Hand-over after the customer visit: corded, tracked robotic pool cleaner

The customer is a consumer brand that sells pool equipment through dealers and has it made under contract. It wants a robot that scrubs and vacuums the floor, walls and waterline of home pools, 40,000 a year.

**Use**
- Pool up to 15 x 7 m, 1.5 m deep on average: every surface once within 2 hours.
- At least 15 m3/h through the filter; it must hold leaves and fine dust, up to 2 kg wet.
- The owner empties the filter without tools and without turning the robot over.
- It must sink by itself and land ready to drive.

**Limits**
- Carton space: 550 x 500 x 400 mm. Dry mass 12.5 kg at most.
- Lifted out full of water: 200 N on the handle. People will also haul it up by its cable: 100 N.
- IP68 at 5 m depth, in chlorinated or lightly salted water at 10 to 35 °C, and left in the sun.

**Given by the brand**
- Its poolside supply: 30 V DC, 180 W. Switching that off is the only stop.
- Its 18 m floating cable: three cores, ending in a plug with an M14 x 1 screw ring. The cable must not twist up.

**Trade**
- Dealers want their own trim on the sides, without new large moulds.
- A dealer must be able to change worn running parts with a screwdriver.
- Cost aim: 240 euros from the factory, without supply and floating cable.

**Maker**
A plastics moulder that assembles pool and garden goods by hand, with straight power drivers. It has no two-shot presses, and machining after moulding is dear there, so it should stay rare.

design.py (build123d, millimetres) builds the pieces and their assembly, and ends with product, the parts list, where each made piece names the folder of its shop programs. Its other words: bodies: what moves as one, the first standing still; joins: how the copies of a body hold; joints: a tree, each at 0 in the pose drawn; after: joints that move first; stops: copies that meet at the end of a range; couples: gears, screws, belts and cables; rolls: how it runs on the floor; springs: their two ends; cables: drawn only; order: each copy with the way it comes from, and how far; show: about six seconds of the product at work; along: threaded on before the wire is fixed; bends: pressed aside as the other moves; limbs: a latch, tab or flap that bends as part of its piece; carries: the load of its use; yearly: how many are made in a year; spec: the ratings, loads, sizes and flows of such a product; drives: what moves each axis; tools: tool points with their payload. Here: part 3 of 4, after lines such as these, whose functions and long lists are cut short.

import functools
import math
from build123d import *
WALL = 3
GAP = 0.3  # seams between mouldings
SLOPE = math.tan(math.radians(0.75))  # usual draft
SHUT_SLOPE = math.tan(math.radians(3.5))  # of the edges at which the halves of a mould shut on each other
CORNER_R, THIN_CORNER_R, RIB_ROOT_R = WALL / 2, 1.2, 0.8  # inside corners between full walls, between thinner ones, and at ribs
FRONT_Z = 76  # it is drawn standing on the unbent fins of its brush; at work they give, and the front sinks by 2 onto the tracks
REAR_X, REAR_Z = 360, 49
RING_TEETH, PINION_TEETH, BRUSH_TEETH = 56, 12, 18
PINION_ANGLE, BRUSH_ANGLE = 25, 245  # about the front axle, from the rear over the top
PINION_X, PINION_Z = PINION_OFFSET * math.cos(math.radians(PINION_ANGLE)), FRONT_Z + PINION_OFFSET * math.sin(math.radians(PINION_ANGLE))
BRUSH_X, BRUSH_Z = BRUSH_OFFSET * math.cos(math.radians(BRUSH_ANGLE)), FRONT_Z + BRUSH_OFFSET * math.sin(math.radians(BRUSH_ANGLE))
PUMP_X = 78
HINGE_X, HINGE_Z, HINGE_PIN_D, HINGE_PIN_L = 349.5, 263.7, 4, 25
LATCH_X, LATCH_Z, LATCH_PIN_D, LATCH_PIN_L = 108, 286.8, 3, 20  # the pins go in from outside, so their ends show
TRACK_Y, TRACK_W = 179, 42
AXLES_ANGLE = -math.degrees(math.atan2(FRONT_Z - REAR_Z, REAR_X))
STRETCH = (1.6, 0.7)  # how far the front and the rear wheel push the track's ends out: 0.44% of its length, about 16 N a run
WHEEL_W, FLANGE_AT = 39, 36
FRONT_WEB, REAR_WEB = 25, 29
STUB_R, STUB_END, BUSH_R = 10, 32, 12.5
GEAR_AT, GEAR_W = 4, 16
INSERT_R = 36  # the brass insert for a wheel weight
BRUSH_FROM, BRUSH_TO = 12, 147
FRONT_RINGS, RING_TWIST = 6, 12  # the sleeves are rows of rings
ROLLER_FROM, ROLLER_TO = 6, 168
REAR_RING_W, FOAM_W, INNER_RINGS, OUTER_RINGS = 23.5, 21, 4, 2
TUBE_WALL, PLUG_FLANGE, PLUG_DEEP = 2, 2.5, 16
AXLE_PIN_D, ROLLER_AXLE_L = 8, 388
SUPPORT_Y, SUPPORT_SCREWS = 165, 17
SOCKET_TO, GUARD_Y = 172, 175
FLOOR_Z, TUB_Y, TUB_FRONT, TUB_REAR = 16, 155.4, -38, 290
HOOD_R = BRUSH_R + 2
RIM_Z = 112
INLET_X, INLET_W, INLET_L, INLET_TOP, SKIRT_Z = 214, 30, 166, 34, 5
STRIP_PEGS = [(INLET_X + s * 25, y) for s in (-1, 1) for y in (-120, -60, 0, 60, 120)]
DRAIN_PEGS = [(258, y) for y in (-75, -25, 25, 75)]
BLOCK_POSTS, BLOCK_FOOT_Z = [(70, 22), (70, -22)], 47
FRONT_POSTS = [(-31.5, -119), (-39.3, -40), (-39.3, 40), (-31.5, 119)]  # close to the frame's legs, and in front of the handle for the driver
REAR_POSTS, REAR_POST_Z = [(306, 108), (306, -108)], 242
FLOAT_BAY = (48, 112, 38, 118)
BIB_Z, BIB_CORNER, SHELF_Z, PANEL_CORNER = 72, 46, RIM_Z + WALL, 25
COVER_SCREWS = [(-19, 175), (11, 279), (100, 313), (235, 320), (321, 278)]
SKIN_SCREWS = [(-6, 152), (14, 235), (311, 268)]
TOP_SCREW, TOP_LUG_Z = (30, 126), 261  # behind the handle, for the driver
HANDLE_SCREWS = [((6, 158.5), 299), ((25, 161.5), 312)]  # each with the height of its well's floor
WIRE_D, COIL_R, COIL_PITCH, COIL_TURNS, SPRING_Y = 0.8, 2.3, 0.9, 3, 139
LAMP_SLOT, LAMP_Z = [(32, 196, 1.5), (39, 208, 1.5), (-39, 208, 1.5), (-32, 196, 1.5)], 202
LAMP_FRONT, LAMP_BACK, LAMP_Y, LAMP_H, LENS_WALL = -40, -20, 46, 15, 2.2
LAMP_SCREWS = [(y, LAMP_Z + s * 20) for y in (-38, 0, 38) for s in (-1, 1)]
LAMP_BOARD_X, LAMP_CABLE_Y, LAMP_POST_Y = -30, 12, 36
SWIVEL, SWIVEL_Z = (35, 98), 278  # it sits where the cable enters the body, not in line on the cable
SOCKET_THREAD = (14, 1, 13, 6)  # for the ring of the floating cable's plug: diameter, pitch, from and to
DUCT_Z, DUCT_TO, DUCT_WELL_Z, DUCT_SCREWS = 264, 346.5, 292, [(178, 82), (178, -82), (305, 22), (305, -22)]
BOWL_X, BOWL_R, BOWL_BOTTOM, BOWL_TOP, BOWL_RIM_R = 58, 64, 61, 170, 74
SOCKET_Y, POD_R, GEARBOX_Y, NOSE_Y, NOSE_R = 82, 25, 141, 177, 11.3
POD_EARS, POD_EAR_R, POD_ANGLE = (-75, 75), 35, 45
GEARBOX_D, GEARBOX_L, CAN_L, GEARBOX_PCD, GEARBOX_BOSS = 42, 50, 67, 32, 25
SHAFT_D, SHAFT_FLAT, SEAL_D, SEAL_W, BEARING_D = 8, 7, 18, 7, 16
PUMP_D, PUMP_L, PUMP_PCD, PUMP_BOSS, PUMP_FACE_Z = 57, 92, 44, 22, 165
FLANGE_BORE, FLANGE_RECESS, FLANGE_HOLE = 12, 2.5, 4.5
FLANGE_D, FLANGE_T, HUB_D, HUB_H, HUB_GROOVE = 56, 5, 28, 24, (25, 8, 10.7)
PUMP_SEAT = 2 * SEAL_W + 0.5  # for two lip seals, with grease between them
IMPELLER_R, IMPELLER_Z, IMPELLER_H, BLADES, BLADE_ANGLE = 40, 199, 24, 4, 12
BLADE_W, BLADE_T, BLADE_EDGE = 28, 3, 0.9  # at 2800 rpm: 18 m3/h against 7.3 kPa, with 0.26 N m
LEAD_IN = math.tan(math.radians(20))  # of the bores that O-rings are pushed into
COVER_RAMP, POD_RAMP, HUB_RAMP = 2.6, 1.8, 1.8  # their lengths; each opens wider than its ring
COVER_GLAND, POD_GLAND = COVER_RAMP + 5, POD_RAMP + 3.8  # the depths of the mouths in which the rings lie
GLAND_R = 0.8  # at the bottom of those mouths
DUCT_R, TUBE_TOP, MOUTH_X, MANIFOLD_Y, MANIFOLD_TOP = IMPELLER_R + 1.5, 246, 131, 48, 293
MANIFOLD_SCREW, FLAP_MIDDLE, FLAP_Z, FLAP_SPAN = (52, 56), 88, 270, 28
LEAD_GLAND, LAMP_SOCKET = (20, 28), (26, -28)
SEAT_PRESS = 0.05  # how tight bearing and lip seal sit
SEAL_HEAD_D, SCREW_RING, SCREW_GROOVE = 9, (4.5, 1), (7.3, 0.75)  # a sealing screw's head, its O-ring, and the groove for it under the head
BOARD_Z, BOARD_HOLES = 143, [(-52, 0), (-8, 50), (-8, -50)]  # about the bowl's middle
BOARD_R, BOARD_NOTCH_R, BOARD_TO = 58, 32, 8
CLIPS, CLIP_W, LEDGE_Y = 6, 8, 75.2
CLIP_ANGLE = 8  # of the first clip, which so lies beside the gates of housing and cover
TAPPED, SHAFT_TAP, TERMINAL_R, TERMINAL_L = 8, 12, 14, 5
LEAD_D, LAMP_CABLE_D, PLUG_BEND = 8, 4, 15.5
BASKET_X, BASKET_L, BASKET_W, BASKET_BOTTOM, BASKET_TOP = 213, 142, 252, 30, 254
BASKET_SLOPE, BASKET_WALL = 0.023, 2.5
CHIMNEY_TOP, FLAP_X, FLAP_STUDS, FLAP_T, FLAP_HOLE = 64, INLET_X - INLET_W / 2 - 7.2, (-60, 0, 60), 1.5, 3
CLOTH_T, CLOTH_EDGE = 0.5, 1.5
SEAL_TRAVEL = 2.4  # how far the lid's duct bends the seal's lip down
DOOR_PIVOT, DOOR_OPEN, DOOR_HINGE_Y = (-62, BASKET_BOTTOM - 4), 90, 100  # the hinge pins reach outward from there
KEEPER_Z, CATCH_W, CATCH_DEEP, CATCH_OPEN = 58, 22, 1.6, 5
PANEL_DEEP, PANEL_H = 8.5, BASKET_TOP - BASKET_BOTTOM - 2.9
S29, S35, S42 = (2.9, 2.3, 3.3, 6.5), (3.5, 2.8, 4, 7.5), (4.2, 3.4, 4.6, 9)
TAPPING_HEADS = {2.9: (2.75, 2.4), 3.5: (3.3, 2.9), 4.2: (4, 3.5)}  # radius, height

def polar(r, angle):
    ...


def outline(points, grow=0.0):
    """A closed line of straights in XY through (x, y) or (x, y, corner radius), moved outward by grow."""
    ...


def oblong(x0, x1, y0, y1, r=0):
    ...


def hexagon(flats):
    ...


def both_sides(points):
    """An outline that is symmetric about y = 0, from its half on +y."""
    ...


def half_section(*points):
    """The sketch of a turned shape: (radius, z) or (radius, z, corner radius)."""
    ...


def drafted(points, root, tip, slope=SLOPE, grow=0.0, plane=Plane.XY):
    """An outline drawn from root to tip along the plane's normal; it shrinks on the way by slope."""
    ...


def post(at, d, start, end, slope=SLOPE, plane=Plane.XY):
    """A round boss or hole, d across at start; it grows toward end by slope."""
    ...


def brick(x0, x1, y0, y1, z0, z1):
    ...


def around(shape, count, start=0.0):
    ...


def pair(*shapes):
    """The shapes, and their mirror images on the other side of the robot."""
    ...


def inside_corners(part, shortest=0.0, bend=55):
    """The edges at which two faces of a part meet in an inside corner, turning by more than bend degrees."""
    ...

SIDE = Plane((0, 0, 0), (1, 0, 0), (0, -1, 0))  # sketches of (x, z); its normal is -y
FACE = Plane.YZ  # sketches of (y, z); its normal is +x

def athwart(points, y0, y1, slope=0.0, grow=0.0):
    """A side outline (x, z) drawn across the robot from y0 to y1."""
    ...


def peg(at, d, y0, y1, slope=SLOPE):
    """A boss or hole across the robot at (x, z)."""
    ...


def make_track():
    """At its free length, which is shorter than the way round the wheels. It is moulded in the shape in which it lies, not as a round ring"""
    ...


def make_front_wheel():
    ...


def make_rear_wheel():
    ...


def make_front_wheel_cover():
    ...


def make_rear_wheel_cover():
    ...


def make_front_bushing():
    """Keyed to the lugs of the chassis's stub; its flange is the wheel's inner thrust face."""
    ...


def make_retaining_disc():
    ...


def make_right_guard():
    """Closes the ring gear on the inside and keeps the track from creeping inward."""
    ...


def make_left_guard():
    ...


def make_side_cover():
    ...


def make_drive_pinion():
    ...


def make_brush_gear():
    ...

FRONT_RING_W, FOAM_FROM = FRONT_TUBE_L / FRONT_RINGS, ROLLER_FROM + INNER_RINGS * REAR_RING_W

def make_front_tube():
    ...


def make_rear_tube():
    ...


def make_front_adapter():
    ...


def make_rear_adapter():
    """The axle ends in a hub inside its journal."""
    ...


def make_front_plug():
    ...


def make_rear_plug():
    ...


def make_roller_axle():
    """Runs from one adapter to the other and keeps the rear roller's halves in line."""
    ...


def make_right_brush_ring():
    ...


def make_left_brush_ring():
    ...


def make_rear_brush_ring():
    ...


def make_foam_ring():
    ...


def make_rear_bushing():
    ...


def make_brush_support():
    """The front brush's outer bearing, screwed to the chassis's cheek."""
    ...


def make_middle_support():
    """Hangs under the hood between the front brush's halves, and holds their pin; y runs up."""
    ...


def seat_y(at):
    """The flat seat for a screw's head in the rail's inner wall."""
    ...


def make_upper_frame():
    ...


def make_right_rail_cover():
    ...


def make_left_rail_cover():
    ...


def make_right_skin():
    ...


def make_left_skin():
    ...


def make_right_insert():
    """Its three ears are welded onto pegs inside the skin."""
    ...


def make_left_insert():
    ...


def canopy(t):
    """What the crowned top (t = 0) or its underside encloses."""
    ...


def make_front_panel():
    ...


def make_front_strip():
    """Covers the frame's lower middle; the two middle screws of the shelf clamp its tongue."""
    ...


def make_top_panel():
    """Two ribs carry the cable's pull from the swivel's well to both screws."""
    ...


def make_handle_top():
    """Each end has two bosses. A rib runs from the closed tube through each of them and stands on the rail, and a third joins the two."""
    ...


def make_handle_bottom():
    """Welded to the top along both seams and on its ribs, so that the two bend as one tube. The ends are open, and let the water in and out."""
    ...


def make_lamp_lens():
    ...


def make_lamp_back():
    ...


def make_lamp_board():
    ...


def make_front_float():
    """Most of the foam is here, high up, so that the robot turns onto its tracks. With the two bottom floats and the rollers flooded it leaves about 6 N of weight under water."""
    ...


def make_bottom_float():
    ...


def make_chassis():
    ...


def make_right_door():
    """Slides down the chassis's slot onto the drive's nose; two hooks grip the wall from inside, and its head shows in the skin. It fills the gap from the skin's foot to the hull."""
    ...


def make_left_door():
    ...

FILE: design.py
def stud(at, base, grip):
    """A soft stud that is pulled through a 4 mm hole."""
    return Solid.revolve(half_section((0, base), (1.95, base), (1.95, grip), (2.6, grip), (1.4, grip + 2.5), (0, grip + 2.5)), 360, Axis.Z).moved(Location((*at, 0)))


def make_vacuum_strip():
    """Soft skirts round the inlet, which make the water sweep the floor."""
    with BuildPart() as strip:
        add(drafted(oblong(INLET_X - 31, INLET_X + 31, -136, 136, 4), FLOOR_Z - 2, FLOOR_Z, 0))
        add(drafted(oblong(INLET_X - INLET_W / 2 - 4, INLET_X + INLET_W / 2 + 4, -INLET_L / 2 - 3, INLET_L / 2 + 3, 3), 0, FLOOR_Z + 1, 0), mode=Mode.SUBTRACT)
        add([drafted(oblong(INLET_X + s * 29 - 1, INLET_X + s * 29 + 1, y - 16, y + 16), FLOOR_Z - 1, SKIRT_Z, 0.03) for s in (1, -1) for y in range(-116, 117, 33)])
        add([stud(at, FLOOR_Z - 1, FLOOR_Z + WALL + 0.05) for at in STRIP_PEGS])
    return strip.part


def make_drain_flap():
    with BuildPart() as flap:
        add(drafted(oblong(DRAIN_PEGS[0][0] - 5, 285, -98, 98, 4), FLOOR_Z - 1.6, FLOOR_Z, 0))
        add([stud(at, FLOOR_Z - 1, FLOOR_Z + WALL + 0.05) for at in DRAIN_PEGS])
    return flap.part


# ---------------------------------------------------------------- motor block

def pod_screws():
    return [(PINION_X + u, PINION_Z + v) for u, v in (polar(POD_EAR_R, POD_ANGLE + a) for a in POD_EARS)]


def bowl_body(t):
    """The housing's bowl, in its place in the robot; its front is cut back over the brush's hood."""
    r = BOWL_R + WALL - t
    bowl = Solid.revolve(half_section((0, BOWL_BOTTOM + t), (r - 1.3, BOWL_BOTTOM + t, 5 - t), (r, BOWL_TOP - 5), (r + 0.01, BOWL_TOP - 4 + 2 * t), (0, BOWL_TOP - 4 + 2 * t)), 360, Axis.Z)
    return bowl.moved(Location((BOWL_X, 0, 0))) - athwart([(38, BOWL_BOTTOM - 4), (-17, 107), (-17, 50)], -90, 90, 0, t)


def pod_bore():
    """The socket for a drive pod: the bore for its spigot, and a wider mouth with a ramp for the O-ring."""
    axis, mouth = (PINION_X, PINION_Z), 2 * POD_R + 4.1
    gland = peg(axis, mouth, SOCKET_Y - POD_GLAND, SOCKET_Y + 1, 0)
    return peg(axis, 2 * POD_R - 0.1, 40, SOCKET_Y + 1, 0.01).fuse(gland.fillet(GLAND_R, gland.edges().sort_by(Axis.Y)[:1]), peg(axis, mouth, SOCKET_Y - POD_RAMP, SOCKET_Y + 1, LEAD_IN))


@functools.cache
def housing_body():
    r, top = BOWL_R + WALL, BOWL_TOP
    rim = half_section((r - 1.5, top - 16), (r - 0.6, top - 16), (r + 2.3, top - 10), (r + 2.4, top - 4.5, CORNER_R), (BOWL_RIM_R - 0.1, top - 4.4), (BOWL_RIM_R, top), (r - 1.5, top))
    mouth = half_section((0, top - COVER_GLAND), (BOWL_R + 2.27, top - COVER_GLAND, GLAND_R), (BOWL_R + 2.33, top - COVER_RAMP), (BOWL_R + 2.33 + LEAD_IN * (COVER_RAMP + 1), top + 1), (0, top + 1))
    with BuildPart() as housing:
        add(bowl_body(0))
        add(Solid.revolve(rim, 360, Axis.Z).moved(Location((BOWL_X, 0, 0))))
        add([post(at, S42[3], BLOCK_FOOT_Z, BOWL_BOTTOM + 1) for at in BLOCK_POSTS] + pair(brick(BOWL_X - 9, BOWL_X + 9, BOWL_RIM_R - 3, LEDGE_Y, top - 4.5, top - 2)))
        add([bowl_body(WALL), Solid.revolve(mouth, 360, Axis.Z).moved(Location((BOWL_X, 0, 0)))], mode=Mode.SUBTRACT)
        fillet(inside_corners(housing, bend=40).filter_by_position(Axis.Z, BLOCK_FOOT_Z, RIM_Z), CORNER_R)
        add([post(at, S42[1], BLOCK_FOOT_Z - 1, BOWL_BOTTOM + 0.5, -0.01) for at in BLOCK_POSTS], mode=Mode.SUBTRACT)
    return housing.part


def pod_pilots():
    return [peg((x, z), S35[1], SOCKET_Y + 1, math.sqrt((BOWL_R + WALL) ** 2 - (x - BOWL_X) ** 2) + 1, -0.01) for x, z in pod_screws()]


def make_motor_housing():
    socket = peg((PINION_X, PINION_Z), 2 * POD_R + 9, SOCKET_Y, 25, 0.01)
    outside = [(body - bowl_body(1.5)).solids().sort_by(SortBy.VOLUME)[-1] for body in (socket, *(peg(at, S35[3], SOCKET_Y, 30, 0.01) for at in pod_screws()))]
    with BuildPart() as housing:
        add(housing_body())
        add(pair(*outside))
        add(pair(pod_bore(), *pod_pilots()), mode=Mode.SUBTRACT)
        fillet(inside_corners(housing, 100), CORNER_R)  # the roots of the sockets
    return housing.part


def screw_hole(at, top):
    """For an M4 sealing screw through a wall of the block."""
    return post(at, 4.3, top + 1, -1, 0)


POD_FACE, POD_NOSE = 4.4, NOSE_Y - GEARBOX_Y
POD_SEAT = POD_NOSE - SEAL_W - 5.5


def pod_blank():
    """The drive pod as moulded; z runs outward from the gearbox's face."""
    mouth, flange = SOCKET_Y - 13 - GEARBOX_Y, SOCKET_Y - GEARBOX_Y
    ears = [drafted(oblong(POD_R - 1, POD_EAR_R + 5, -5, 5, 2), flange, flange + WALL, 0).rotate(Axis.Z, a) for a in POD_EARS]
    with BuildPart() as pod:
        revolve(half_section((GEARBOX_D / 2 + 1.3, mouth), (POD_R - 0.5, mouth), (POD_R - 0.05, mouth + 1.5), (POD_R + 0.05, flange - POD_RAMP), (POD_R + 1.7, flange - POD_RAMP), (POD_R + 1.8, flange),
                             (POD_R + 4.5, flange), (POD_R + 4.5, flange + WALL), (POD_R, flange + WALL),
                             (POD_R - 0.8, POD_FACE, 2), (NOSE_R + 0.1, POD_FACE), (NOSE_R - 0.2, POD_NOSE), (BEARING_D / 2 - 0.3, POD_NOSE), (BEARING_D / 2 - 0.5, POD_SEAT + 0.3), (6.6, POD_SEAT + 0.3), (6.6, POD_SEAT - 2),
                             (8.2, POD_SEAT - 2), (8.5, 2.7), (GEARBOX_BOSS / 2 + 0.05, 2.7), (GEARBOX_BOSS / 2 + 0.1, 0), (GEARBOX_D / 2 + 0.4, 0)), Axis.Z)
        add(ears)
        add([post(polar(POD_EAR_R, a), S35[2], flange - 1, flange + 4, 0) for a in POD_EARS] + around(screw_hole((GEARBOX_PCD / 2, 0), POD_FACE), 4, 45), mode=Mode.SUBTRACT)
    return pod.part


def make_drive_pod():
    """Holds a gear motor. The seats in its nose are bored; the lip seal keeps the bearing in, and the water presses it home."""
    seal, bearing = ((d - SEAT_PRESS) / 2 for d in (SEAL_D, BEARING_D))
    with BuildPart() as pod:
        add(pod_blank())
        revolve(half_section((0, POD_SEAT), (bearing, POD_SEAT), (bearing, POD_NOSE - SEAL_W), (seal, POD_NOSE - SEAL_W), (seal, POD_NOSE - 0.5), (seal + 0.5, POD_NOSE), (0, POD_NOSE)), Axis.Z, mode=Mode.SUBTRACT)
    return pod.part


def make_motor_cover():
    """About the bowl's axis, on z = 0."""
    pump, glands = (PUMP_X - BOWL_X, 0), [((x - BOWL_X, y), d) for (x, y), d in ((LEAD_GLAND, 16.2), (LAMP_SOCKET, 10.2))]
    drop = BOARD_Z + 1.6 - BOWL_TOP
    ribs = [drafted(side, 1, -8.5) & post((0, 0), 2 * BOWL_R - 4, -9, 2, 0) for side in (oblong(-12, -9.8, -70, 70), oblong(-11, 70, 31, 33.2), oblong(-11, 70, -33.2, -31))]  # against the water's pressure
    with BuildPart() as cover:
        revolve(half_section((0, 0), (BOWL_R - 2.8, 0), (BOWL_R - 2.6, -12), (BOWL_R - 1.3, -12), (BOWL_R - 0.55, -10.5), (BOWL_R - 0.47, -COVER_RAMP), (BOWL_R + 1.7, -COVER_RAMP), (BOWL_R + 1.8, 0),
                             (BOWL_RIM_R, 0), (BOWL_RIM_R - 0.1, 4.3), (BOWL_RIM_R - 1.9, 4.3), (BOWL_RIM_R - 2, WALL), (0, WALL)), Axis.Z)
        add([post(pump, HUB_D + 5, 8, 1), *ribs, *(post(at, S29[3] - 0.5, drop, 1) for at in BOARD_HOLES)])
        add([s.moved(Location((*pump, 0))) for s in around(drafted(oblong(DUCT_R + 2.1, DUCT_R + 4.1, -6, 6), WALL - 1, WALL + 2.5, 0), 4, 45)])  # locate the water tube
        add([rib for s in (1, -1) for rib in around(drafted(oblong(BOWL_RIM_R - 6, BOWL_RIM_R - 1, s * (CLIP_W / 2 + 1) - 0.85, s * (CLIP_W / 2 + 1) + 0.85), WALL - 1, 6), CLIPS, CLIP_ANGLE)])  # guide the clips
        add([post(pump, HUB_D + 0.1, HUB_RAMP, 9, 0.005).fuse(post(pump, HUB_D + 0.1, HUB_RAMP, -1, LEAD_IN)), *(post(at, d, -1, 5, 0) for at, d in glands), *(post(at, S29[1], drop - 1, drop + 24, -0.01) for at in BOARD_HOLES),
             *(s.moved(Location((*pump, 0))) for s in around(screw_hole((PUMP_PCD / 2, 0), WALL), 4))], mode=Mode.SUBTRACT)
    return cover.part


def make_cover_clip():
    """x runs outward from the bowl's axis, y up from its rim."""
    r, low, high = BOWL_RIM_R, -4.5, 4.3
    side = [(r + 0.1, low), (r - 3, low), (r - 4, low - 0.6), (r - 4, low - 1.8), (r + 2.4, low - 1.8, 1.5),
            (r + 2.4, high + 1.8, 1.5), (r - 4, high + 1.8), (r - 4, high + 0.8), (r - 3, high - 0.8), (r - 2.06, high - 0.8), (r - 2.06, high), (r + 0.1, high)]
    with BuildPart() as clip:
        add(drafted(side, -CLIP_W / 2, CLIP_W / 2, 0.009, 0.02))
    return clip.part


def make_pump_flange():
    """Brass, to pass the motor's heat to the water; z runs up from the motor's face."""
    groove, low, high = HUB_GROOVE
    with BuildPart() as flange:
        revolve(half_section((PUMP_BOSS / 2, 0.3), (PUMP_BOSS / 2 + 0.3, 0), (FLANGE_D / 2, 0), (FLANGE_D / 2, FLANGE_T), (HUB_D / 2, FLANGE_T), (HUB_D / 2, low), (groove / 2, low), (groove / 2, high), (HUB_D / 2, high), (HUB_D / 2, HUB_H - 1),
                             (HUB_D / 2 - 1, HUB_H), (SEAL_D / 2 + 0.5, HUB_H), (SEAL_D / 2, HUB_H - 0.5), (SEAL_D / 2, HUB_H - PUMP_SEAT), (FLANGE_BORE / 2, HUB_H - PUMP_SEAT),
                             (FLANGE_BORE / 2, FLANGE_RECESS), (PUMP_BOSS / 2, FLANGE_RECESS)), Axis.Z)
        with PolarLocations(PUMP_PCD / 2, 4):
            Cylinder(FLANGE_HOLE / 2, 4 * FLANGE_T, mode=Mode.SUBTRACT)
    return flange.part


BLADE_PLANE = Location((0, 0, IMPELLER_H / 2), (-BLADE_ANGLE, 0, 0))


def blade_sector():
    return drafted([(0, 0), polar(70, -180 / BLADES), polar(70, 180 / BLADES)], -1, IMPELLER_H + 1, 0)


def make_impeller():
    """Flat blades with thinned edges, which throw the water upward when it turns anticlockwise, seen from above. The hub draws from each blade toward both halves of the mould."""
    h, hub, sector, slope = IMPELLER_H, 12, blade_sector(), BLADE_PLANE
    low, high = (post((0, 0), 2 * hub, start, h - start, 0.012) & brick(-60, 60, -60, 60, *span).moved(slope) & sector for start, span in ((0, (-60, 0)), (h, (0, 60))))
    w = BLADE_W / 2
    section = both_sides([(-w - 1, BLADE_EDGE / 2), (0, BLADE_T / 2, 100), (w + 1, BLADE_EDGE / 2)])
    blade = drafted(section, 0, 60, 0, 0, FACE).moved(slope) & drafted(both_sides([(3, 0), (11, 8.5), (w + 3.5, w), (50, w)]), -1, h + 1, 0) & post((0, 0), 2 * IMPELLER_R - 0.6, h, 0, 0.012).rotate(Axis.Z, 180)
    with BuildPart() as impeller:
        add(around(low.fuse(high, blade), BLADES))
        revolve(half_section((6.3, -1), (hub - 2.5, -1), (hub - 2.8, h - WALL), (6.6, h - WALL)), Axis.Z, mode=Mode.SUBTRACT)
        add(post((0, 0), SHAFT_D + 0.06, h - WALL, -1, 0.01) - athwart([(3.03, h), (3.2, 5), (6, 5), (6, h)], -5, 5), mode=Mode.SUBTRACT)  # 8 mm shaft with a flat
        add(post((0, 0), 4.3, 0, h + 1, 0), mode=Mode.SUBTRACT)
    return impeller.part


def make_control_board():
    with BuildPart() as board:
        with BuildSketch():
            Circle(BOARD_R)
            with Locations((PUMP_X - BOWL_X, 0)):
                Circle(BOARD_NOTCH_R, mode=Mode.SUBTRACT)
            with Locations((BOARD_TO + BOARD_R, 0)):
                Rectangle(2 * BOARD_R, 3 * BOARD_R, mode=Mode.SUBTRACT)
            with Locations(*BOARD_HOLES):
                Circle(1.6, mode=Mode.SUBTRACT)
        extrude(amount=1.6)
    return board.part


# ---------------------------------------------------------------- water tube and manifold

def make_water_tube():
    """Stands on four legs round the impeller; a large and a small clip catch under the housing's rim."""
    axis, foot, under = (PUMP_X, 0), BOWL_TOP + WALL, TUBE_TOP - 2.5
    gaps = [s.moved(Location((*axis, 0))) for s in around(drafted(oblong(20, 60, -25, 25), foot - 1, IMPELLER_Z - 3, 0.03), 4)]
    r, barb, roots = LEDGE_Y + 0.2, BOWL_TOP - 4.6, ((1, 11), (-1, 9))  # each clip's side and half width
    side = [(r + 0.9, under + 1), (r, barb), (r - 0.95, barb), (r - 0.95, barb - 0.6), (r + 0.8, barb - 3.5), (r + 2, barb - 3.5), (r + 3.8, under + 1)]
    clips = [drafted([(s * y, z) for y, z in side], BOWL_X - 14, BOWL_X + 14, 0, 0, FACE) & drafted(oblong(BOWL_X - w, BOWL_X + w, -90, 90), TUBE_TOP, barb - 4, SHUT_SLOPE) for s, w in roots]
    with BuildPart() as tube:
        add(post(axis, 2 * DUCT_R + 4, foot, under + 1, 0.012))
        add(drafted(both_sides([(29, 50, 28), (42, 64), (42, 82, 3), (74, 82, 3), (78, 54), (MOUTH_X, 54)]), under, TUBE_TOP, 0))
        add([drafted(oblong(MOUTH_X - 2.7, MOUTH_X - 0.1, 3 - MANIFOLD_Y, MANIFOLD_Y - 3), under + 1, DUCT_Z + 2.5), *clips, *pair(post(MANIFOLD_SCREW, S29[3], under - 7, under + 1))])
        fillet(inside_corners(tube, 20).filter_by(lambda edge: (edge @ 0.5).X < MOUTH_X - 1 and abs((edge @ 0.5).Y) < LEDGE_Y), THIN_CORNER_R)
        add([post(axis, 2 * DUCT_R - 0.6, foot - 1, TUBE_TOP + 1, 0.012), *gaps, *pair(post(MANIFOLD_SCREW, S29[1], TUBE_TOP + 1, under - 8, 0)),
             *(brick(BOWL_X - w - 0.2, BOWL_X + w + 0.2, *sorted((s * (r - 8), s * (r + 0.9))), under - 0.01, TUBE_TOP + 1) for s, w in roots)], mode=Mode.SUBTRACT)
    return tube.part


def manifold_dome(t):
    rows = [(TUBE_TOP - t, 31, MANIFOLD_Y, 28), (276, 33, MANIFOLD_Y - 0.6, 28), (286 - 0.4 * t, 46, MANIFOLD_Y - 4, 26), (MANIFOLD_TOP - t, 72, MANIFOLD_Y - 16, 18)]
    return Solid.make_loft([outline([(x, -y, r), (MOUTH_X + 10, -y), (MOUTH_X + 10, y), (x, y, r)], -t).moved(Location((0, 0, z))) for z, x, y, r in rows], ruled=True)


@functools.cache
def manifold_body():
    """Its flange faces the lid's duct. The slots in its sides let the air out when the robot sinks."""
    x, y = MANIFOLD_SCREW
    slots = [athwart([(u - 3.9, TUBE_TOP - 1), (u - 2.4, 264, 2), (u + 2.4, 264, 2), (u + 3.9, TUBE_TOP - 1)], -60, 60) for u in (FLAP_MIDDLE + 9.6 * (k - 1.5) for k in range(4))]
    with BuildPart() as manifold:
        add(manifold_dome(0))
        add(pair(drafted(oblong(x - 5, x + 5, MANIFOLD_Y - 6, y + 5, 2), TUBE_TOP, TUBE_TOP + 2.5, 0)))
        add(drafted(oblong(MOUTH_X - 3.3, MOUTH_X + 5, -60, 60), TUBE_TOP, 320, 0.009) & drafted(oblong(0, 200, -56.5, 56.5), TUBE_TOP, 320, SHUT_SLOPE) & canopy(3.1), clean=False)
        fillet(inside_corners(manifold).filter_by_position(Axis.X, MOUTH_X - 4, MOUTH_X - 2), THIN_CORNER_R)
        add([manifold_dome(2.4), athwart([(MOUTH_X - 0.55, TUBE_TOP - 1), (MOUTH_X + 0.15, 320), (150, 320), (150, TUBE_TOP - 1)], -60, 60), *slots], clean=False, mode=Mode.SUBTRACT)
        fillet(inside_corners(manifold, 30, 40), THIN_CORNER_R)
        add(pair(post(MANIFOLD_SCREW, S29[2], TUBE_TOP - 1, TUBE_TOP + 4, 0)), clean=False, mode=Mode.SUBTRACT)
    return manifold.part


def stud_holes():
    return [peg(at, 4, MANIFOLD_Y - 3.2, 80, 0) for at in ((FLAP_MIDDLE + s * FLAP_SPAN / 2, FLAP_Z) for s in (1, -1))]


def make_manifold():
    with BuildPart() as manifold:
        add(manifold_body(), clean=False)
        add(pair(*stud_holes()), clean=False, mode=Mode.SUBTRACT)
    return manifold.part


def make_manifold_flap():
    """Hangs inside the manifold's wall, where the pump's pressure shuts it on the slots."""
    with BuildPart() as flap:
        add(drafted(oblong(-22, 22, TUBE_TOP + 0.5 - FLAP_Z, 5, 3), -FLAP_T, 0, 0))
        add([stud((s * FLAP_SPAN / 2, 0), -1, 2.6) for s in (1, -1)])
    return flap.part


# ---------------------------------------------------------------- filter basket, about its own middle

def basket_outline(z):
    x, y = (size / 2 - BASKET_SLOPE * (BASKET_TOP - z) for size in (BASKET_L, BASKET_W))
    return oblong(-x, x, -y, y, 2.8)


def basket_screws():
    return [(a * 40, b * (BASKET_W / 2 + 4.4)) for a in (1, -1) for b in (1, -1)]


def hinge_plate(side, middle, root, tip):
    """A leaf of the door's hinge, WALL thick; its outline is given about the pivot."""
    (u, v), y = DOOR_PIVOT, DOOR_HINGE_Y + middle
    return athwart([(u + a, v + b, *r) for a, b, *r in side], y - 3, y + 3) & drafted(oblong(u - 20, u + 20, y - WALL / 2, y + WALL / 2), v + root, v + tip, 0.009)


def door_pin_hole(d):
    return peg(DOOR_PIVOT, d, DOOR_HINGE_Y - 1, 180, 0)


@functools.cache
def basket_body():
    top, low = basket_outline(BASKET_TOP), basket_outline(BASKET_BOTTOM)
    with BuildPart() as basket:
        add(drafted(top, BASKET_TOP, BASKET_BOTTOM, BASKET_SLOPE))
        add(drafted(oblong(-BASKET_L / 2 - 5, BASKET_L / 2 + 5, -BASKET_W / 2 - 9, BASKET_W / 2 + 9, 6), BASKET_TOP - 2.5, BASKET_TOP, 0))
        add([post(at, S29[3] - 0.5, BASKET_TOP - 9, BASKET_TOP - 1) for at in basket_screws()])
        add(drafted(top, BASKET_TOP + 0.01, BASKET_BOTTOM + 2.5, BASKET_SLOPE, -BASKET_WALL), mode=Mode.SUBTRACT)
        add(drafted(low, BASKET_BOTTOM + 1, BASKET_BOTTOM + 8, SLOPE, -BASKET_WALL - PANEL_DEEP - 0.4))  # the panels stand behind this kerb
        add(pair(*(hinge_plate([(-3.6, 5), (-3.5, -3.5, 3.3), (3.5, -3.5, 3.3), (3.6, 5)], y, 5, -4) for y in (WALL / 2, LATCH_PIN_L - WALL / 2))))
        add([drafted(low, BASKET_BOTTOM - 1, BASKET_BOTTOM + 9, SLOPE, -BASKET_WALL - PANEL_DEEP - 2.4), *(post(at, S29[1], BASKET_TOP + 1, BASKET_TOP - 10, 0) for at in basket_screws())], mode=Mode.SUBTRACT)
    return basket.part


def basket_windows():
    """Rear, with the keeper for the door's catch, front, right and left."""
    sill, head = BASKET_BOTTOM + 12, BASKET_TOP - 20
    window = lambda half: [(2 - half, sill), (half - 2, sill), (half + 1, head), (-half - 1, head)]
    long, keeper = window(BASKET_W / 2 - 22), [(-CATCH_W, sill), (-CATCH_W / 2 - 3, KEEPER_Z), (CATCH_W / 2 + 3, KEEPER_Z), (CATCH_W, sill)]
    return [drafted([long[0], *keeper, *long[1:]], 58, 120, 0, 0, FACE), drafted(long, -58, -120, 0, 0, FACE), *pair(athwart(window(BASKET_L / 2 - 22), 113, 180))]


def make_basket():
    with BuildPart() as basket:
        add(basket_body())
        add(basket_windows() + pair(door_pin_hole(LATCH_PIN_D - 0.04)), mode=Mode.SUBTRACT)
    return basket.part


def filter_width(pleated):
    return (BASKET_L if pleated else BASKET_W) - 2 * (BASKET_SLOPE * (BASKET_TOP - BASKET_BOTTOM) + BASKET_WALL) - (0.4 if pleated else 2 * PANEL_DEEP + 0.6)


def filter_line(pleated):
    """The cloth as seen from above: across the panel, and out from its back."""
    half, count = filter_width(pleated) / 2 - CLOTH_EDGE, 24 if pleated else 1
    return [(half * (2 * k / count - 1), (k + 1) % 2 * 5 if pleated else 5) for k in range(count + 1)]


def filter_cloth(pleated):
    line = filter_line(pleated)
    with BuildPart() as cloth:
        add(athwart([*((x, z + CLOTH_T) for x, z in line), *line[::-1]], CLOTH_EDGE, PANEL_H - CLOTH_EDGE))
    return cloth.part


def pleats_back():
    """All that lies behind the pleated cloth's face."""
    line = [(x, z + CLOTH_T) for x, z in filter_line(True)]
    return athwart([(-160, line[0][1]), *line, (160, line[0][1]), (160, -40), (-160, -40)], -40, PANEL_H + 40)


def cloth_pocket():
    (left, z), (right, _) = filter_line(False)
    return drafted(oblong(left, right, CLOTH_EDGE, PANEL_H - CLOTH_EDGE), z + CLOTH_T, -1, -0.01)


def filter_frame(pleated):
    """A ribbed frame that is moulded onto its cloth; y runs up."""
    half, bays = filter_width(pleated) / 2, 3 if pleated else 4
    pitch, top = (2 * half - 3) / bays, half + BASKET_SLOPE * PANEL_H
    with BuildPart() as frame:
        add(drafted([(-half, 0, 2), (half, 0, 2), (top, PANEL_H, 2), (-top, PANEL_H, 2)], 0, PANEL_DEEP, 0.01))
        add([drafted(oblong(1.5 - half + k * pitch + 2, 1.5 - half + (k + 1) * pitch - 2, y + 2, y + PANEL_H / 2 - 4, 2), PANEL_DEEP + 1, -2, 0.012) for k in range(bays) for y in (2, PANEL_H / 2)], mode=Mode.SUBTRACT)
        add(pleats_back() if pleated else cloth_pocket(), mode=Mode.SUBTRACT)
    return frame.part


def make_fine_frame():
    return filter_frame(False)


def make_pleated_frame():
    return filter_frame(True)


def make_fine_cloth():
    return filter_cloth(False)


def make_pleated_cloth():
    return filter_cloth(True)


def make_basket_rim():
    """Holds the panels' upper edges, and carries the seal and the grip."""
    top, z = basket_outline(BASKET_TOP), BASKET_TOP
    inside = -BASKET_WALL - PANEL_DEEP - 0.4
    grip = drafted(oblong(-11, 11, -BASKET_W / 2 + 4, BASKET_W / 2 - 4), z + 2.5, z + 0.01).fuse(*(drafted(oblong(s * 8.6, s * 10.8, -BASKET_W / 2 + 12, BASKET_W / 2 - 12), z + 1, z - 8) for s in (1, -1)))
    with BuildPart() as rim:
        add(drafted(oblong(-BASKET_L / 2 - 5, BASKET_L / 2 + 5, -BASKET_W / 2 - 9, BASKET_W / 2 + 9, 6), z, z + 2.5, 0))
        add([drafted(top, z + 1, z - 9, SLOPE, inside), drafted(top, z + 1, z + 5.5, 0, -3) - drafted(top, z, z + 6, 0, -5)])
        add([drafted(top, z + 3, z - 10, -SLOPE, inside - 2.4), *(post(at, S29[2], z - 1, z + 4, 0) for at in basket_screws())], mode=Mode.SUBTRACT)
        add(grip)
    return rim.part


def make_basket_seal():
    """As moulded, before the lid bends it. Its lip leans inward, so the lid bends it easily and the pressure in the basket lays it on the duct's floor."""
    top, z, knee, tip = basket_outline(BASKET_TOP), BASKET_TOP + 2.5, BASKET_TOP + 6.6, DUCT_Z + SEAL_TRAVEL
    with BuildPart() as seal:
        add([drafted(top, z, knee, 0.04, -1.4), drafted(top, knee, tip, 1, -4.9)])
        add([drafted(top, z, knee, 0.03, -6.6), drafted(top, knee, tip, 0.8, -6.85), drafted(top, z - 1, z + 3, 0, -3.1) - drafted(top, z - 2, z + 4, 0, -4.9)], mode=Mode.SUBTRACT)
    return seal.part


@functools.cache
def basket_door_body():
    z, low, (u, _), sill = BASKET_BOTTOM, basket_outline(BASKET_BOTTOM), DOOR_PIVOT, KEEPER_Z + 0.1
    (x, y, _), wall, c, f, w = low[2], basket_outline(KEEPER_Z)[2][0], INLET_X - BASKET_X, FLAP_X - BASKET_X, CATCH_W / 2 + 1.5
    mouth, kerb = oblong(c - INLET_W / 2, c + INLET_W / 2, -INLET_L / 2, INLET_L / 2, 3), -BASKET_WALL - PANEL_DEEP - 2.4
    arm = [(x + 1.2, z - 2.5), (wall + 0.2, sill), (wall - CATCH_DEEP, sill), (wall - CATCH_DEEP, sill + 0.6), (wall + 0.8, sill + 4.5), (wall + 2.2, sill + 15), (wall + 4, sill + 15),  # barb and finger tab
           (wall + 4.3, sill + 13), (wall + 3.1, sill + 2), (x + 3.45, z - 2.5)]
    with BuildPart() as door:
        add([drafted(oblong(u, x, -y, y, 2.8), z - 2.5, z, 0), drafted(oblong(x - 8, x + 3.3, -w - 5, w + 5), z - 2.5, z, 0)])
        add(drafted(low, z - 1, z + 4, 0.12, kerb - 0.2) - drafted(low, z - 2, z + 5, -SLOPE, kerb - 2.6))  # enters the basket's kerb, and locates the door
        add(pair(*(brick(u - 1, u + 4.2, DOOR_HINGE_Y + a - 0.2, DOOR_HINGE_Y + a + WALL + b, z - 3, z + 1) for a, b in ((0, 0.2), (LATCH_PIN_L - WALL, 5)))), mode=Mode.SUBTRACT)
        add(pair(*(hinge_plate([(-3.55, 3.95, 3.9), (-4, -3.5), (4, -3.6), (9, 2), (9, 3.95)], a, 4, -4) for a in (1.5 * WALL + 0.3, LATCH_PIN_L - 1.5 * WALL - 0.3))))  # their square corners stop the open door
        add(athwart(arm, -w - 2, w + 2) & drafted(oblong(0, 90, -w, w), z - 2.5, sill + 16, SHUT_SLOPE))
        add([drafted(mouth, z - 1, CHIMNEY_TOP, 0.03, 5.4), *(drafted(oblong(f - 3.8, f + 4.2, v - 5, v + 5), z - 1, CHIMNEY_TOP) for v in FLAP_STUDS)])
        add([drafted(mouth, z - 3, CHIMNEY_TOP + 1, 0.03, 3.2), brick(x - 5, x + 1.2, -w - 0.2, w + 0.2, z - 3, z + 0.01),
             *(post((f, v), 4.2, z - 3, CHIMNEY_TOP - 8.5, -0.01).fuse(post((f, v), S29[1], z, CHIMNEY_TOP + 1, 0)) for v in FLAP_STUDS)], mode=Mode.SUBTRACT)
    return door.part


def make_basket_door():
    """The basket's floor with the inlet's chimney. It hangs on two pins at the front, and drops open when the catch at the rear is pulled back."""
    with BuildPart() as door:
        add(basket_door_body())
        add(pair(door_pin_hole(LATCH_PIN_D + 0.3)), mode=Mode.SUBTRACT)
    return door.part


INLET_FLAP = oblong(-5, INLET_W + 12, -INLET_L / 2 - 5, INLET_L / 2 + 5, 3)


def make_inlet_flap():
    with BuildPart() as flap:
        with BuildSketch():
            add(Face(outline(INLET_FLAP)))
            with Locations(*((0, y) for y in FLAP_STUDS)):
                Circle(FLAP_HOLE / 2, mode=Mode.SUBTRACT)
        extrude(amount=FLAP_T)
    return flap.part


# ---------------------------------------------------------------- bought parts

def tapping_screw(d, length):
    """Pan-head screw for plastics, A4 stainless."""
    r, high = TAPPING_HEADS[d]
    with BuildPart() as screw:
        revolve(half_section((0, -length), (d / 10, -length), (d / 2, 0.8 * d - length), (d / 2, 0), (r, 0), (r, 0.58 * high), (0.66 * r, high), (0, high)), Axis.Z)
        add([brick(-0.55 * r, 0.55 * r, -0.4, 0.4, 0.45 * high, 5), brick(-0.4, 0.4, -0.55 * r, 0.55 * r, 0.45 * high, 5)], mode=Mode.SUBTRACT)
    return screw.part

def m4_screw(length):
    """ISO 7045, A4 stainless."""
    with BuildPart() as screw:
        revolve(half_section((0, -length), (1.55, -length), (2, 0.5 - length), (2, 0), (4, 0), (4, 1.4), (2.45, 3.1), (0, 3.1)), Axis.Z)
        add([brick(-2.2, 2.2, -0.4, 0.4, 1.4, 5), brick(-0.4, 0.4, -2.2, 2.2, 1.4, 5)], mode=Mode.SUBTRACT)
    return screw.part


def sealing_screw(length):
    """M4 with a washer head, A4 stainless; the groove under the head holds its O-ring."""
    (groove, deep), r, land = SCREW_GROOVE, SEAL_HEAD_D / 2, SCREW_RING[0] / 2
    with BuildPart() as screw:
        revolve(half_section((0, -length), (1.55, -length), (2, 0.5 - length), (2, 0), (land, 0), (land, deep), (groove / 2, deep), (groove / 2, 0), (r, 0), (r, 1.6), (2.45, 3.4), (0, 3.4)), Axis.Z)
        add([brick(-2.2, 2.2, -0.4, 0.4, 1.7, 5), brick(-0.4, 0.4, -2.2, 2.2, 1.7, 5)], mode=Mode.SUBTRACT)
    return screw.part


def ring(bore, outside, low, high):
    with BuildPart() as part:
        revolve(half_section((bore / 2, low), (outside / 2, low), (outside / 2, high), (bore / 2, high)), Axis.Z)
    return part.part


def dowel(d, length):
    with BuildPart() as pin:
        Cylinder(d / 2, length, align=(Align.CENTER, Align.CENTER, Align.MIN))
        chamfer(pin.edges().filter_by(GeomType.CIRCLE), d / 10)
    return pin.part


def o_ring(bore, cord):
    with BuildPart() as part:
        Torus((bore + cord) / 2, cord / 2)
    return part.part


def make_shaft_seal():
    r, out = SHAFT_D / 2, SEAL_D / 2
    with BuildPart() as seal:
        revolve(half_section((r + 1.2, 0), (out - 0.3, 0), (out, 0.7), (out, SEAL_W), (out - 1.1, SEAL_W), (out - 1.1, 2), (r + 2, 2), (r + 2.2, SEAL_W - 0.4), (r + 1.3, SEAL_W - 0.4), (r - 0.2, 5), (r + 1.1, 2)), Axis.Z)
    return seal.part


def motor_terminals(r, end):
    return around(brick(r - 0.25, r + 0.25, -2, 2, end - TERMINAL_L, end + 1), 2)


def make_gear_motor():
    r, end = GEARBOX_D / 2, -GEARBOX_L - CAN_L
    with BuildPart() as motor:
        revolve(half_section((0, end - 2), (6.7, end - 2), (6.7, end), (r - 0.1, end, 1.2), (r - 0.1, -GEARBOX_L), (r, -GEARBOX_L), (r, -0.4), (r - 0.4, 0), (GEARBOX_BOSS / 2, 0), (GEARBOX_BOSS / 2, 2.5),
                             (SHAFT_D / 2 + 0.1, 2.5), (SHAFT_D / 2 + 0.1, -TAPPED), (0, -TAPPED)), Axis.Z)
        add([t.rotate(Axis.Z, 45) for t in motor_terminals(TERMINAL_R, end)])
        with PolarLocations(GEARBOX_PCD / 2, 4, 45):
            Cylinder(2, 2 * TAPPED, mode=Mode.SUBTRACT)
    return motor.part


def make_pump_motor():
    r = PUMP_D / 2
    with BuildPart() as motor:
        revolve(half_section((0, -PUMP_L - 2), (10, -PUMP_L - 2), (10, -PUMP_L), (r, -PUMP_L, 2), (r, -0.5), (r - 0.5, 0), (PUMP_BOSS / 2 - 0.03, 0), (PUMP_BOSS / 2 - 0.03, 2),
                             (SHAFT_D / 2 + 0.1, 2), (SHAFT_D / 2 + 0.1, -TAPPED), (0, -TAPPED)), Axis.Z)
        add([t.rotate(Axis.Z, 90) for t in motor_terminals(TERMINAL_R, -PUMP_L)])
        with PolarLocations(PUMP_PCD / 2, 4):
            Cylinder(2, 2 * TAPPED, mode=Mode.SUBTRACT)
    return motor.part


def motor_shaft(length):
    """With a flat, and M4 in its end."""
    r = SHAFT_D / 2
    with BuildPart() as shaft:
        revolve(half_section((0, 0.1 - TAPPED), (r, 0.1 - TAPPED), (r, length - 0.8), (r - 0.5, length), (2, length), (2, length - SHAFT_TAP), (0, length - SHAFT_TAP)), Axis.Z)
        add(brick(SHAFT_FLAT - r, 5, -5, 5, length - 16.5, length + 1), mode=Mode.SUBTRACT)
    return shaft.part


def gland(d, flats, high, cable):
    """Body, sealing ring and dome nut, drawn tight on the cable."""
    with BuildPart() as body:
        revolve(half_section((cable / 2, -8), (d / 2, -8), (d / 2, 0), (flats / 2, 0), (flats / 2, 1), (d / 2, 1), (d / 2, 6.5), (flats / 2 - 0.4, 6.5), (flats / 2 - 0.4, high, 4), (cable / 2, high)), Axis.Z)
        add([drafted(hexagon(flats), low, top, 0) - post((0, 0), d - 1, 0, 30, 0) for low, top in ((1, 5.5), (6.5, 0.64 * high))])
    return body.part


def make_lamp_socket():
    """M8 A socket: M10 x 0.75 in the panel, sealed under its flange."""
    with BuildPart() as socket:
        revolve(half_section((0, -12), (5, -12), (5, 0), (6.5, 0), (6.5, 3), (4, 3), (4, -4), (0, -4)), Axis.Z)
    return socket.part


def make_lamp_plug():
    """Angled M8 A plug, screwed home; its cable leaves toward the front."""
    with BuildPart() as plug:
        revolve(half_section((0, -3.5), (4, -3.5), (4, 3), (5, 3), (5, 7.5), (6.25, 7.5), (6.25, PLUG_BEND + 6.25, 4), (0, PLUG_BEND + 6.25)), Axis.Z)
        add(post((0, PLUG_BEND), 11, 0, -24, 0, FACE))
        add(post((0, PLUG_BEND), LAMP_CABLE_D, -12, -25, 0, FACE), mode=Mode.SUBTRACT)
    return plug.part


def locknut(d, flats, high=5):
    with BuildPart() as nut:
        with BuildSketch():
            RegularPolygon(flats / 2, 6, major_radius=False)
            Circle(d / 2, mode=Mode.SUBTRACT)
        extrude(amount=-high)
    return nut.part


def make_swivel_base():
    """The head's collar turns under its lip."""
    with BuildPart() as base:
        revolve(half_section((LEAD_D / 2, -12), (8, -12), (8, 0), (12.5, 0), (12.5, 9), (9, 9), (9, 5), (10.6, 5), (10.6, 2), (LEAD_D / 2, 2)), Axis.Z)
    return base.part


def make_swivel_head():
    """The keyed socket for the floating cable, whose plug screws in and seals on the shoulder under the thread."""
    d, _, top, shoulder = SOCKET_THREAD
    with BuildPart() as head:
        revolve(half_section((0, 2.2), (10.5, 2.2), (10.5, 4.9), (8.9, 4.9), (8.9, 9.1), (12, 9.1), (12, top, 2), (d / 2, top), (d / 2, shoulder), (5, shoulder), (5, 3.5), (0, 3.5)), Axis.Z)
        add([*around(post((2.6, 0), 1.8, 3, 10, 0), 3), brick(-5.2, -3.8, -0.8, 0.8, 3, shoulder)])
    return head.part


def make_desiccant():
    with BuildPart() as bag:
        Box(28, 17, 8, align=(Align.CENTER, Align.CENTER, Align.MIN))
        fillet(bag.edges(), 2.5)
    return bag.part


# ---------------------------------------------------------------- assembly

SIDES = (-1, 1)  # the first copy is the left one
UP, DOWN, AHEAD, BACK = (0, 0, 1), (0, 0, -1), (-1, 0, 0), (1, 0, 0)
WHEEL, ROLLER, PINION, BRUSH = (0, FRONT_Z), (REAR_X, REAR_Z), (PINION_X, PINION_Z), (BRUSH_X, BRUSH_Z)
PINION_TURN, BRUSH_TURN = (a + (AXLES_ANGLE - a) * RING_TEETH / count for a, count in ((PINION_ANGLE, PINION_TEETH), (BRUSH_ANGLE, BRUSH_TEETH)))  # in mesh
GEAR_Y, COVER_TOP = TRACK_Y + GEAR_AT, BOWL_TOP + WALL
DRIVE_SHAFT_L, PUMP_SHAFT_L = GEAR_Y + GEAR_W - WALL - GEARBOX_Y, IMPELLER_Z + IMPELLER_H - WALL - PUMP_FACE_Z
REAR_RINGS, CATCH_X = INNER_RINGS + OUTER_RINGS, basket_outline(BASKET_BOTTOM)[2][0] + 3.5


def across(at, y, angle=0.0, way=1):
    """The place of a piece whose z points away from the robot's middle (or toward it); its x is turned by angle, from the rear over the top."""
    u, v = polar(1, angle)
    return Plane((at[0], y, at[1]), (u, 0, v), (0, math.copysign(1, y) * way, 0)).location


def facing(point, way):
    return Plane(point, z_dir=way).location


def mirrored(*places):
    return [(x, s * y) for s in SIDES for x, y in places]


def filter_place(angle, size):
    """A panel leans on the basket's wall."""
    foot = size / 2 - BASKET_SLOPE * (BASKET_TOP - BASKET_BOTTOM - 2.6) - BASKET_WALL - PANEL_DEEP
    return Location((BASKET_X, 0, BASKET_BOTTOM + 2.56), angle) * Plane((foot, 0, 0), (0, 1, 0), (1, 0, -BASKET_SLOPE)).location


POD_SCREWS = [across(PINION, s * GEARBOX_Y, POD_ANGLE) * Pos(*polar(GEARBOX_PCD / 2, 45 + 90 * k), POD_FACE) for s in SIDES for k in range(4)]
PUMP_SCREWS = [Pos(PUMP_X, 0, COVER_TOP) * Pos(*polar(PUMP_PCD / 2, 90 * k)) for k in range(4)]
SPRING_AT = Vector(LATCH_X, SPRING_Y, LATCH_Z)
LAMP_PLACE = Plane((LAMP_BOARD_X, 0, LAMP_Z), (0, -1, 0), AHEAD).location

if __name__ == "__main__":
    here = Location()
    track, side_cover, bushing, disc = make_track(), make_side_cover(), make_front_bushing(), make_retaining_disc()
    front_wheel, rear_wheel, front_cover, rear_cover = make_front_wheel(), make_rear_wheel(), make_front_wheel_cover(), make_rear_wheel_cover()
    pinion, brush_gear, brush_support, rear_bushing = make_drive_pinion(), make_brush_gear(), make_brush_support(), make_rear_bushing()
    front_tube, front_adapter, front_plug = make_front_tube(), make_front_adapter(), make_front_plug()
    rear_tube, rear_adapter, rear_plug = make_rear_tube(), make_rear_adapter(), make_rear_plug()
    left_ring, right_ring, rear_ring, foam_ring = make_left_brush_ring(), make_right_brush_ring(), make_rear_brush_ring(), make_foam_ring()
    pod, gear_motor, drive_shaft, seal, clip = make_drive_pod(), make_gear_motor(), motor_shaft(DRIVE_SHAFT_L), make_shaft_seal(), make_cover_clip()
    outer_ring, inner_ring, pod_ring, screw_ring, insert = ring(11, BEARING_D, 0, 5), ring(SHAFT_D, 10.6, 0, 5), o_ring(2 * POD_R, 2.5), o_ring(*SCREW_RING), ring(4, 5, -6, 0)
    bottom_float, manifold_flap = make_bottom_float(), make_manifold_flap()
    fine_frame, fine_cloth, pleated_frame, pleated_cloth = make_fine_frame(), make_fine_cloth(), make_pleated_frame(), make_pleated_cloth()
    hinge_pin, latch_pin, m4x10, m4x12, m4x14 = dowel(HINGE_PIN_D, HINGE_PIN_L), dowel(LATCH_PIN_D, LATCH_PIN_L), sealing_screw(10), m4_screw(12), sealing_screw(14)
    screw = functools.cache(tapping_screw)
    assembly = Compound(children=[
        here * make_chassis(),  # Chassis
        here * make_left_door(),  # Left door
        here * make_right_door(),  # Right door
        here * make_vacuum_strip(),  # Vacuum strip
        here * make_drain_flap(),  # Drain flap
        *[Pos(sum(FLOAT_BAY[:2]) / 2, s * sum(FLOAT_BAY[2:]) / 2, FLOOR_Z + WALL) * bottom_float for s in SIDES],  # Bottom float
        *[across(WHEEL, s * TRACK_Y, AXLES_ANGLE) * Pos(STRETCH[0], 0) * track for s in SIDES],  # Track
        *[across(WHEEL, s * TRACK_Y, AXLES_ANGLE) * side_cover for s in SIDES],  # Side cover
        across(WHEEL, -GUARD_Y) * make_left_guard(),  # Left guard
        across(WHEEL, GUARD_Y) * make_right_guard(),  # Right guard
        *[across(WHEEL, s * TRACK_Y) * bushing for s in SIDES],  # Front bushing
        *[across(WHEEL, s * TRACK_Y, AXLES_ANGLE) * front_wheel for s in SIDES],  # Front wheel
        *[across(WHEEL, s * TRACK_Y, AXLES_ANGLE) * Pos(*polar(INSERT_R, 45), FRONT_WEB + WALL + 4) * insert for s in SIDES],  # Wheel insert
        *[across(WHEEL, s * TRACK_Y) * disc for s in SIDES],  # Retaining disc
        *[across(WHEEL, s * (TRACK_Y + STUB_END + 0.5)) * screw(4.2, 50) for s in SIDES],  # Stub screw
        *[across(WHEEL, s * TRACK_Y, AXLES_ANGLE) * front_cover for s in SIDES],  # Front wheel cover
        *[across(ROLLER, s * TRACK_Y, AXLES_ANGLE) * rear_wheel for s in SIDES],  # Rear wheel
        *[across(ROLLER, s * (TRACK_Y + FLANGE_AT)) * screw(4.2, 16) for s in SIDES],  # Rear wheel screw
        *[across(ROLLER, s * TRACK_Y, AXLES_ANGLE) * rear_cover for s in SIDES],  # Rear wheel cover
        *[across(ROLLER, s * ROLLER_FROM, AXLES_ANGLE) * rear_tube for s in SIDES],  # Rear tube
        *[across(ROLLER, s * ROLLER_FROM, way=-1) * rear_plug for s in SIDES],  # Rear plug
        *[across(ROLLER, s * ROLLER_TO, AXLES_ANGLE) * rear_adapter for s in SIDES],  # Rear adapter
        *[across(ROLLER, s * (ROLLER_TO + PLUG_FLANGE + GAP)) * rear_bushing for s in SIDES],  # Rear bushing
        *[across(ROLLER, s * (ROLLER_FROM + k * REAR_RING_W + FOAM_W * (k >= INNER_RINGS)), 7) * rear_ring for s in SIDES for k in range(REAR_RINGS)],  # Rear brush ring
        *[across(ROLLER, s * FOAM_FROM) * foam_ring for s in SIDES],  # Foam ring
        across(ROLLER, -ROLLER_AXLE_L / 2, way=-1) * make_roller_axle(),  # Roller axle
        *[across(BRUSH, s * BRUSH_FROM, BRUSH_TURN) * front_tube for s in SIDES],  # Front tube
        *[across(BRUSH, s * BRUSH_FROM, way=-1) * front_plug for s in SIDES],  # Front plug
        *[across(BRUSH, s * BRUSH_TO, BRUSH_TURN) * front_adapter for s in SIDES],  # Front adapter
        *[across(BRUSH, -BRUSH_FROM - k * FRONT_RING_W, k * RING_TWIST) * left_ring for k in range(FRONT_RINGS)],  # Left brush ring
        *[across(BRUSH, BRUSH_FROM + k * FRONT_RING_W, k * RING_TWIST) * right_ring for k in range(FRONT_RINGS)],  # Right brush ring
        *[across(BRUSH, s * SUPPORT_Y) * brush_support for s in SIDES],  # Brush support
        *[across((BRUSH_X + a * SUPPORT_SCREWS, BRUSH_Z), s * (SUPPORT_Y + WALL)) * screw(3.5, 13) for s in SIDES for a in SIDES],  # Support screw
        SIDE.location * Pos(*BRUSH) * make_middle_support(),  # Middle support
        across(BRUSH, -25, way=-1) * dowel(AXLE_PIN_D, 50),  # Brush pin
        Pos(BRUSH_X - 4, 0, BRUSH_Z + HOOD_R + WALL) * screw(4.2, 16),  # Middle screw
        *[across(BRUSH, s * GEAR_Y, BRUSH_TURN) * brush_gear for s in SIDES],  # Brush gear
        *[across(BRUSH, s * (GEAR_Y + GEAR_W)) * screw(3.5, 16) for s in SIDES],  # Gear screw
        here * make_motor_housing(),  # Motor housing
        *[facing((*at, BLOCK_FOOT_Z - 2.4), DOWN) * screw(4.2, 16) for at in BLOCK_POSTS],  # Block screw
        Pos(PUMP_X - 2, 40, BOWL_BOTTOM + WALL) * make_desiccant(),  # Desiccant
        *[across(PINION, s * GEARBOX_Y, POD_ANGLE) * pod for s in SIDES],  # Drive pod
        *[across(PINION, s * (SOCKET_Y - (POD_RAMP + POD_GLAND) / 2)) * pod_ring for s in SIDES],  # Pod O-ring
        *[across(at, s * (SOCKET_Y + WALL)) * screw(3.5, 13) for s in SIDES for at in pod_screws()],  # Pod screw
        *[across(PINION, s * GEARBOX_Y, 90 + s * POD_ANGLE) * gear_motor for s in SIDES],  # Gear motor
        *[across(PINION, s * GEARBOX_Y, PINION_TURN) * drive_shaft for s in SIDES],  # Drive shaft
        *[across(PINION, s * (GEARBOX_Y + POD_SEAT)) * outer_ring for s in SIDES],  # Bearing outer ring
        *[across(PINION, s * (GEARBOX_Y + POD_SEAT)) * inner_ring for s in SIDES],  # Bearing inner ring
        *[place * seal for place in (*(across(PINION, s * (NOSE_Y - SEAL_W)) for s in SIDES), *(Pos(PUMP_X, 0, PUMP_FACE_Z + HUB_H - PUMP_SEAT + k * SEAL_W) for k in range(2)))],  # Shaft seal
        *[place * Pos(0, 0, SCREW_GROOVE[1] / 2) * screw_ring for place in POD_SCREWS + PUMP_SCREWS],  # Screw O-ring
        *[place * m4x10 for place in POD_SCREWS],  # Gearbox screw
        *[across(PINION, s * GEAR_Y, PINION_TURN) * pinion for s in SIDES],  # Drive pinion
        *[place * m4x12 for place in (*(across(PINION, s * (GEAR_Y + GEAR_W)) for s in SIDES), Pos(PUMP_X, 0, IMPELLER_Z + IMPELLER_H))],  # Shaft screw
        Pos(BOWL_X, 0, BOWL_TOP) * make_motor_cover(),  # Motor cover
        Pos(BOWL_X, 0, BOWL_TOP - (COVER_RAMP + COVER_GLAND) / 2) * o_ring(126, 3.5),  # Cover O-ring
        *[Location((BOWL_X, 0, BOWL_TOP), CLIP_ANGLE + 360 * k / CLIPS) * SIDE.location * clip for k in range(CLIPS)],  # Cover clip
        Pos(PUMP_X, 0, PUMP_FACE_Z) * make_pump_motor(),  # Pump motor
        Pos(PUMP_X, 0, PUMP_FACE_Z) * motor_shaft(PUMP_SHAFT_L),  # Pump shaft
        Pos(PUMP_X, 0, PUMP_FACE_Z) * make_pump_flange(),  # Pump flange
        Pos(PUMP_X, 0, PUMP_FACE_Z + sum(HUB_GROOVE[1:]) / 2) * o_ring(HUB_GROOVE[0], 2),  # Flange O-ring
        *[place * m4x14 for place in PUMP_SCREWS],  # Pump screw
        Pos(PUMP_X, 0, IMPELLER_Z) * make_impeller(),  # Impeller
        Pos(BOWL_X, 0, BOARD_Z) * make_control_board(),  # Control board
        *[facing((BOWL_X + x, y, BOARD_Z), DOWN) * screw(2.9, 9.5) for x, y in BOARD_HOLES],  # Board screw
        Pos(*LEAD_GLAND, COVER_TOP) * gland(16, 19, 23, LEAD_D),  # Lead gland
        *[place * locknut(16, 22) for place in (Pos(*LEAD_GLAND, BOWL_TOP), Pos(*SWIVEL, SWIVEL_Z - WALL))],  # Large locknut
        Pos(*LAMP_SOCKET, COVER_TOP) * make_lamp_socket(),  # Lamp socket
        Pos(*LAMP_SOCKET, BOWL_TOP) * locknut(10, 12, 2.5),  # Socket nut
        Pos(*LAMP_SOCKET, COVER_TOP) * make_lamp_plug(),  # Lamp plug
        facing((LAMP_BACK + 2.5, LAMP_CABLE_Y, LAMP_Z), BACK) * gland(12, 15, 21, LAMP_CABLE_D),  # Lamp gland
        facing((LAMP_BACK, LAMP_CABLE_Y, LAMP_Z), BACK) * locknut(12, 18),  # Small locknut
        here * make_water_tube(),  # Water tube
        here * make_manifold(),  # Manifold
        *[Pos(*at, TUBE_TOP + 2.5) * screw(2.9, 9.5) for at in mirrored(MANIFOLD_SCREW)],  # Manifold screw
        *[Plane((FLAP_MIDDLE, s * (MANIFOLD_Y - 2.95), FLAP_Z), (-s, 0, 0), (0, s, 0)).location * manifold_flap for s in SIDES],  # Manifold flap
        here * make_upper_frame(),  # Upper frame
        *[Pos(*at, SHELF_Z) * screw(4.2, 16) for at in FRONT_POSTS[::3]],  # Shelf screw
        *[Pos(*at, SHELF_Z + 2.58) * screw(4.2, 25) for at in FRONT_POSTS[1:3]],  # Long front screw
        *[facing((*at, REAR_POST_Z - 2.4), DOWN) * screw(4.2, 16) for at in REAR_POSTS],  # Deck screw
        here * make_left_rail_cover(),  # Left rail cover
        here * make_right_rail_cover(),  # Right rail cover
        here * make_left_skin(),  # Left skin
        here * make_right_skin(),  # Right skin
        here * make_left_insert(),  # Left insert
        here * make_right_insert(),  # Right insert
        *[across(at, s * seat_y(at), way=-1) * screw(3.5, 16) for s in SIDES for at in COVER_SCREWS + SKIN_SCREWS],  # Rail screw
        here * make_handle_top(),  # Handle top
        here * make_handle_bottom(),  # Handle bottom
        *[facing((x, s * y, z - WALL), DOWN) * screw(4.2, 16) for s in SIDES for (x, y), z in HANDLE_SCREWS],  # Handle screw
        here * make_front_strip(),  # Front strip
        here * make_front_panel(),  # Front panel
        here * make_front_float(),  # Front float
        here * make_lamp_lens(),  # Lamp lens
        here * make_lamp_back(),  # Lamp back
        LAMP_PLACE * make_lamp_board(),  # Lamp board
        *[LAMP_PLACE * Pos(s * LAMP_POST_Y, 0, 1.6) * screw(2.9, 9.5) for s in SIDES],  # Lamp board screw
        *[facing((LAMP_BACK, *at), BACK) * screw(3.5, 9.5) for at in LAMP_SCREWS],  # Lamp screw
        here * make_top_panel(),  # Top panel
        *[Pos(*at, TOP_LUG_Z + 2.7 + WALL) * screw(4.2, 19) for at in mirrored(TOP_SCREW)],  # Top screw
        Pos(*SWIVEL, SWIVEL_Z) * make_swivel_base(),  # Swivel base
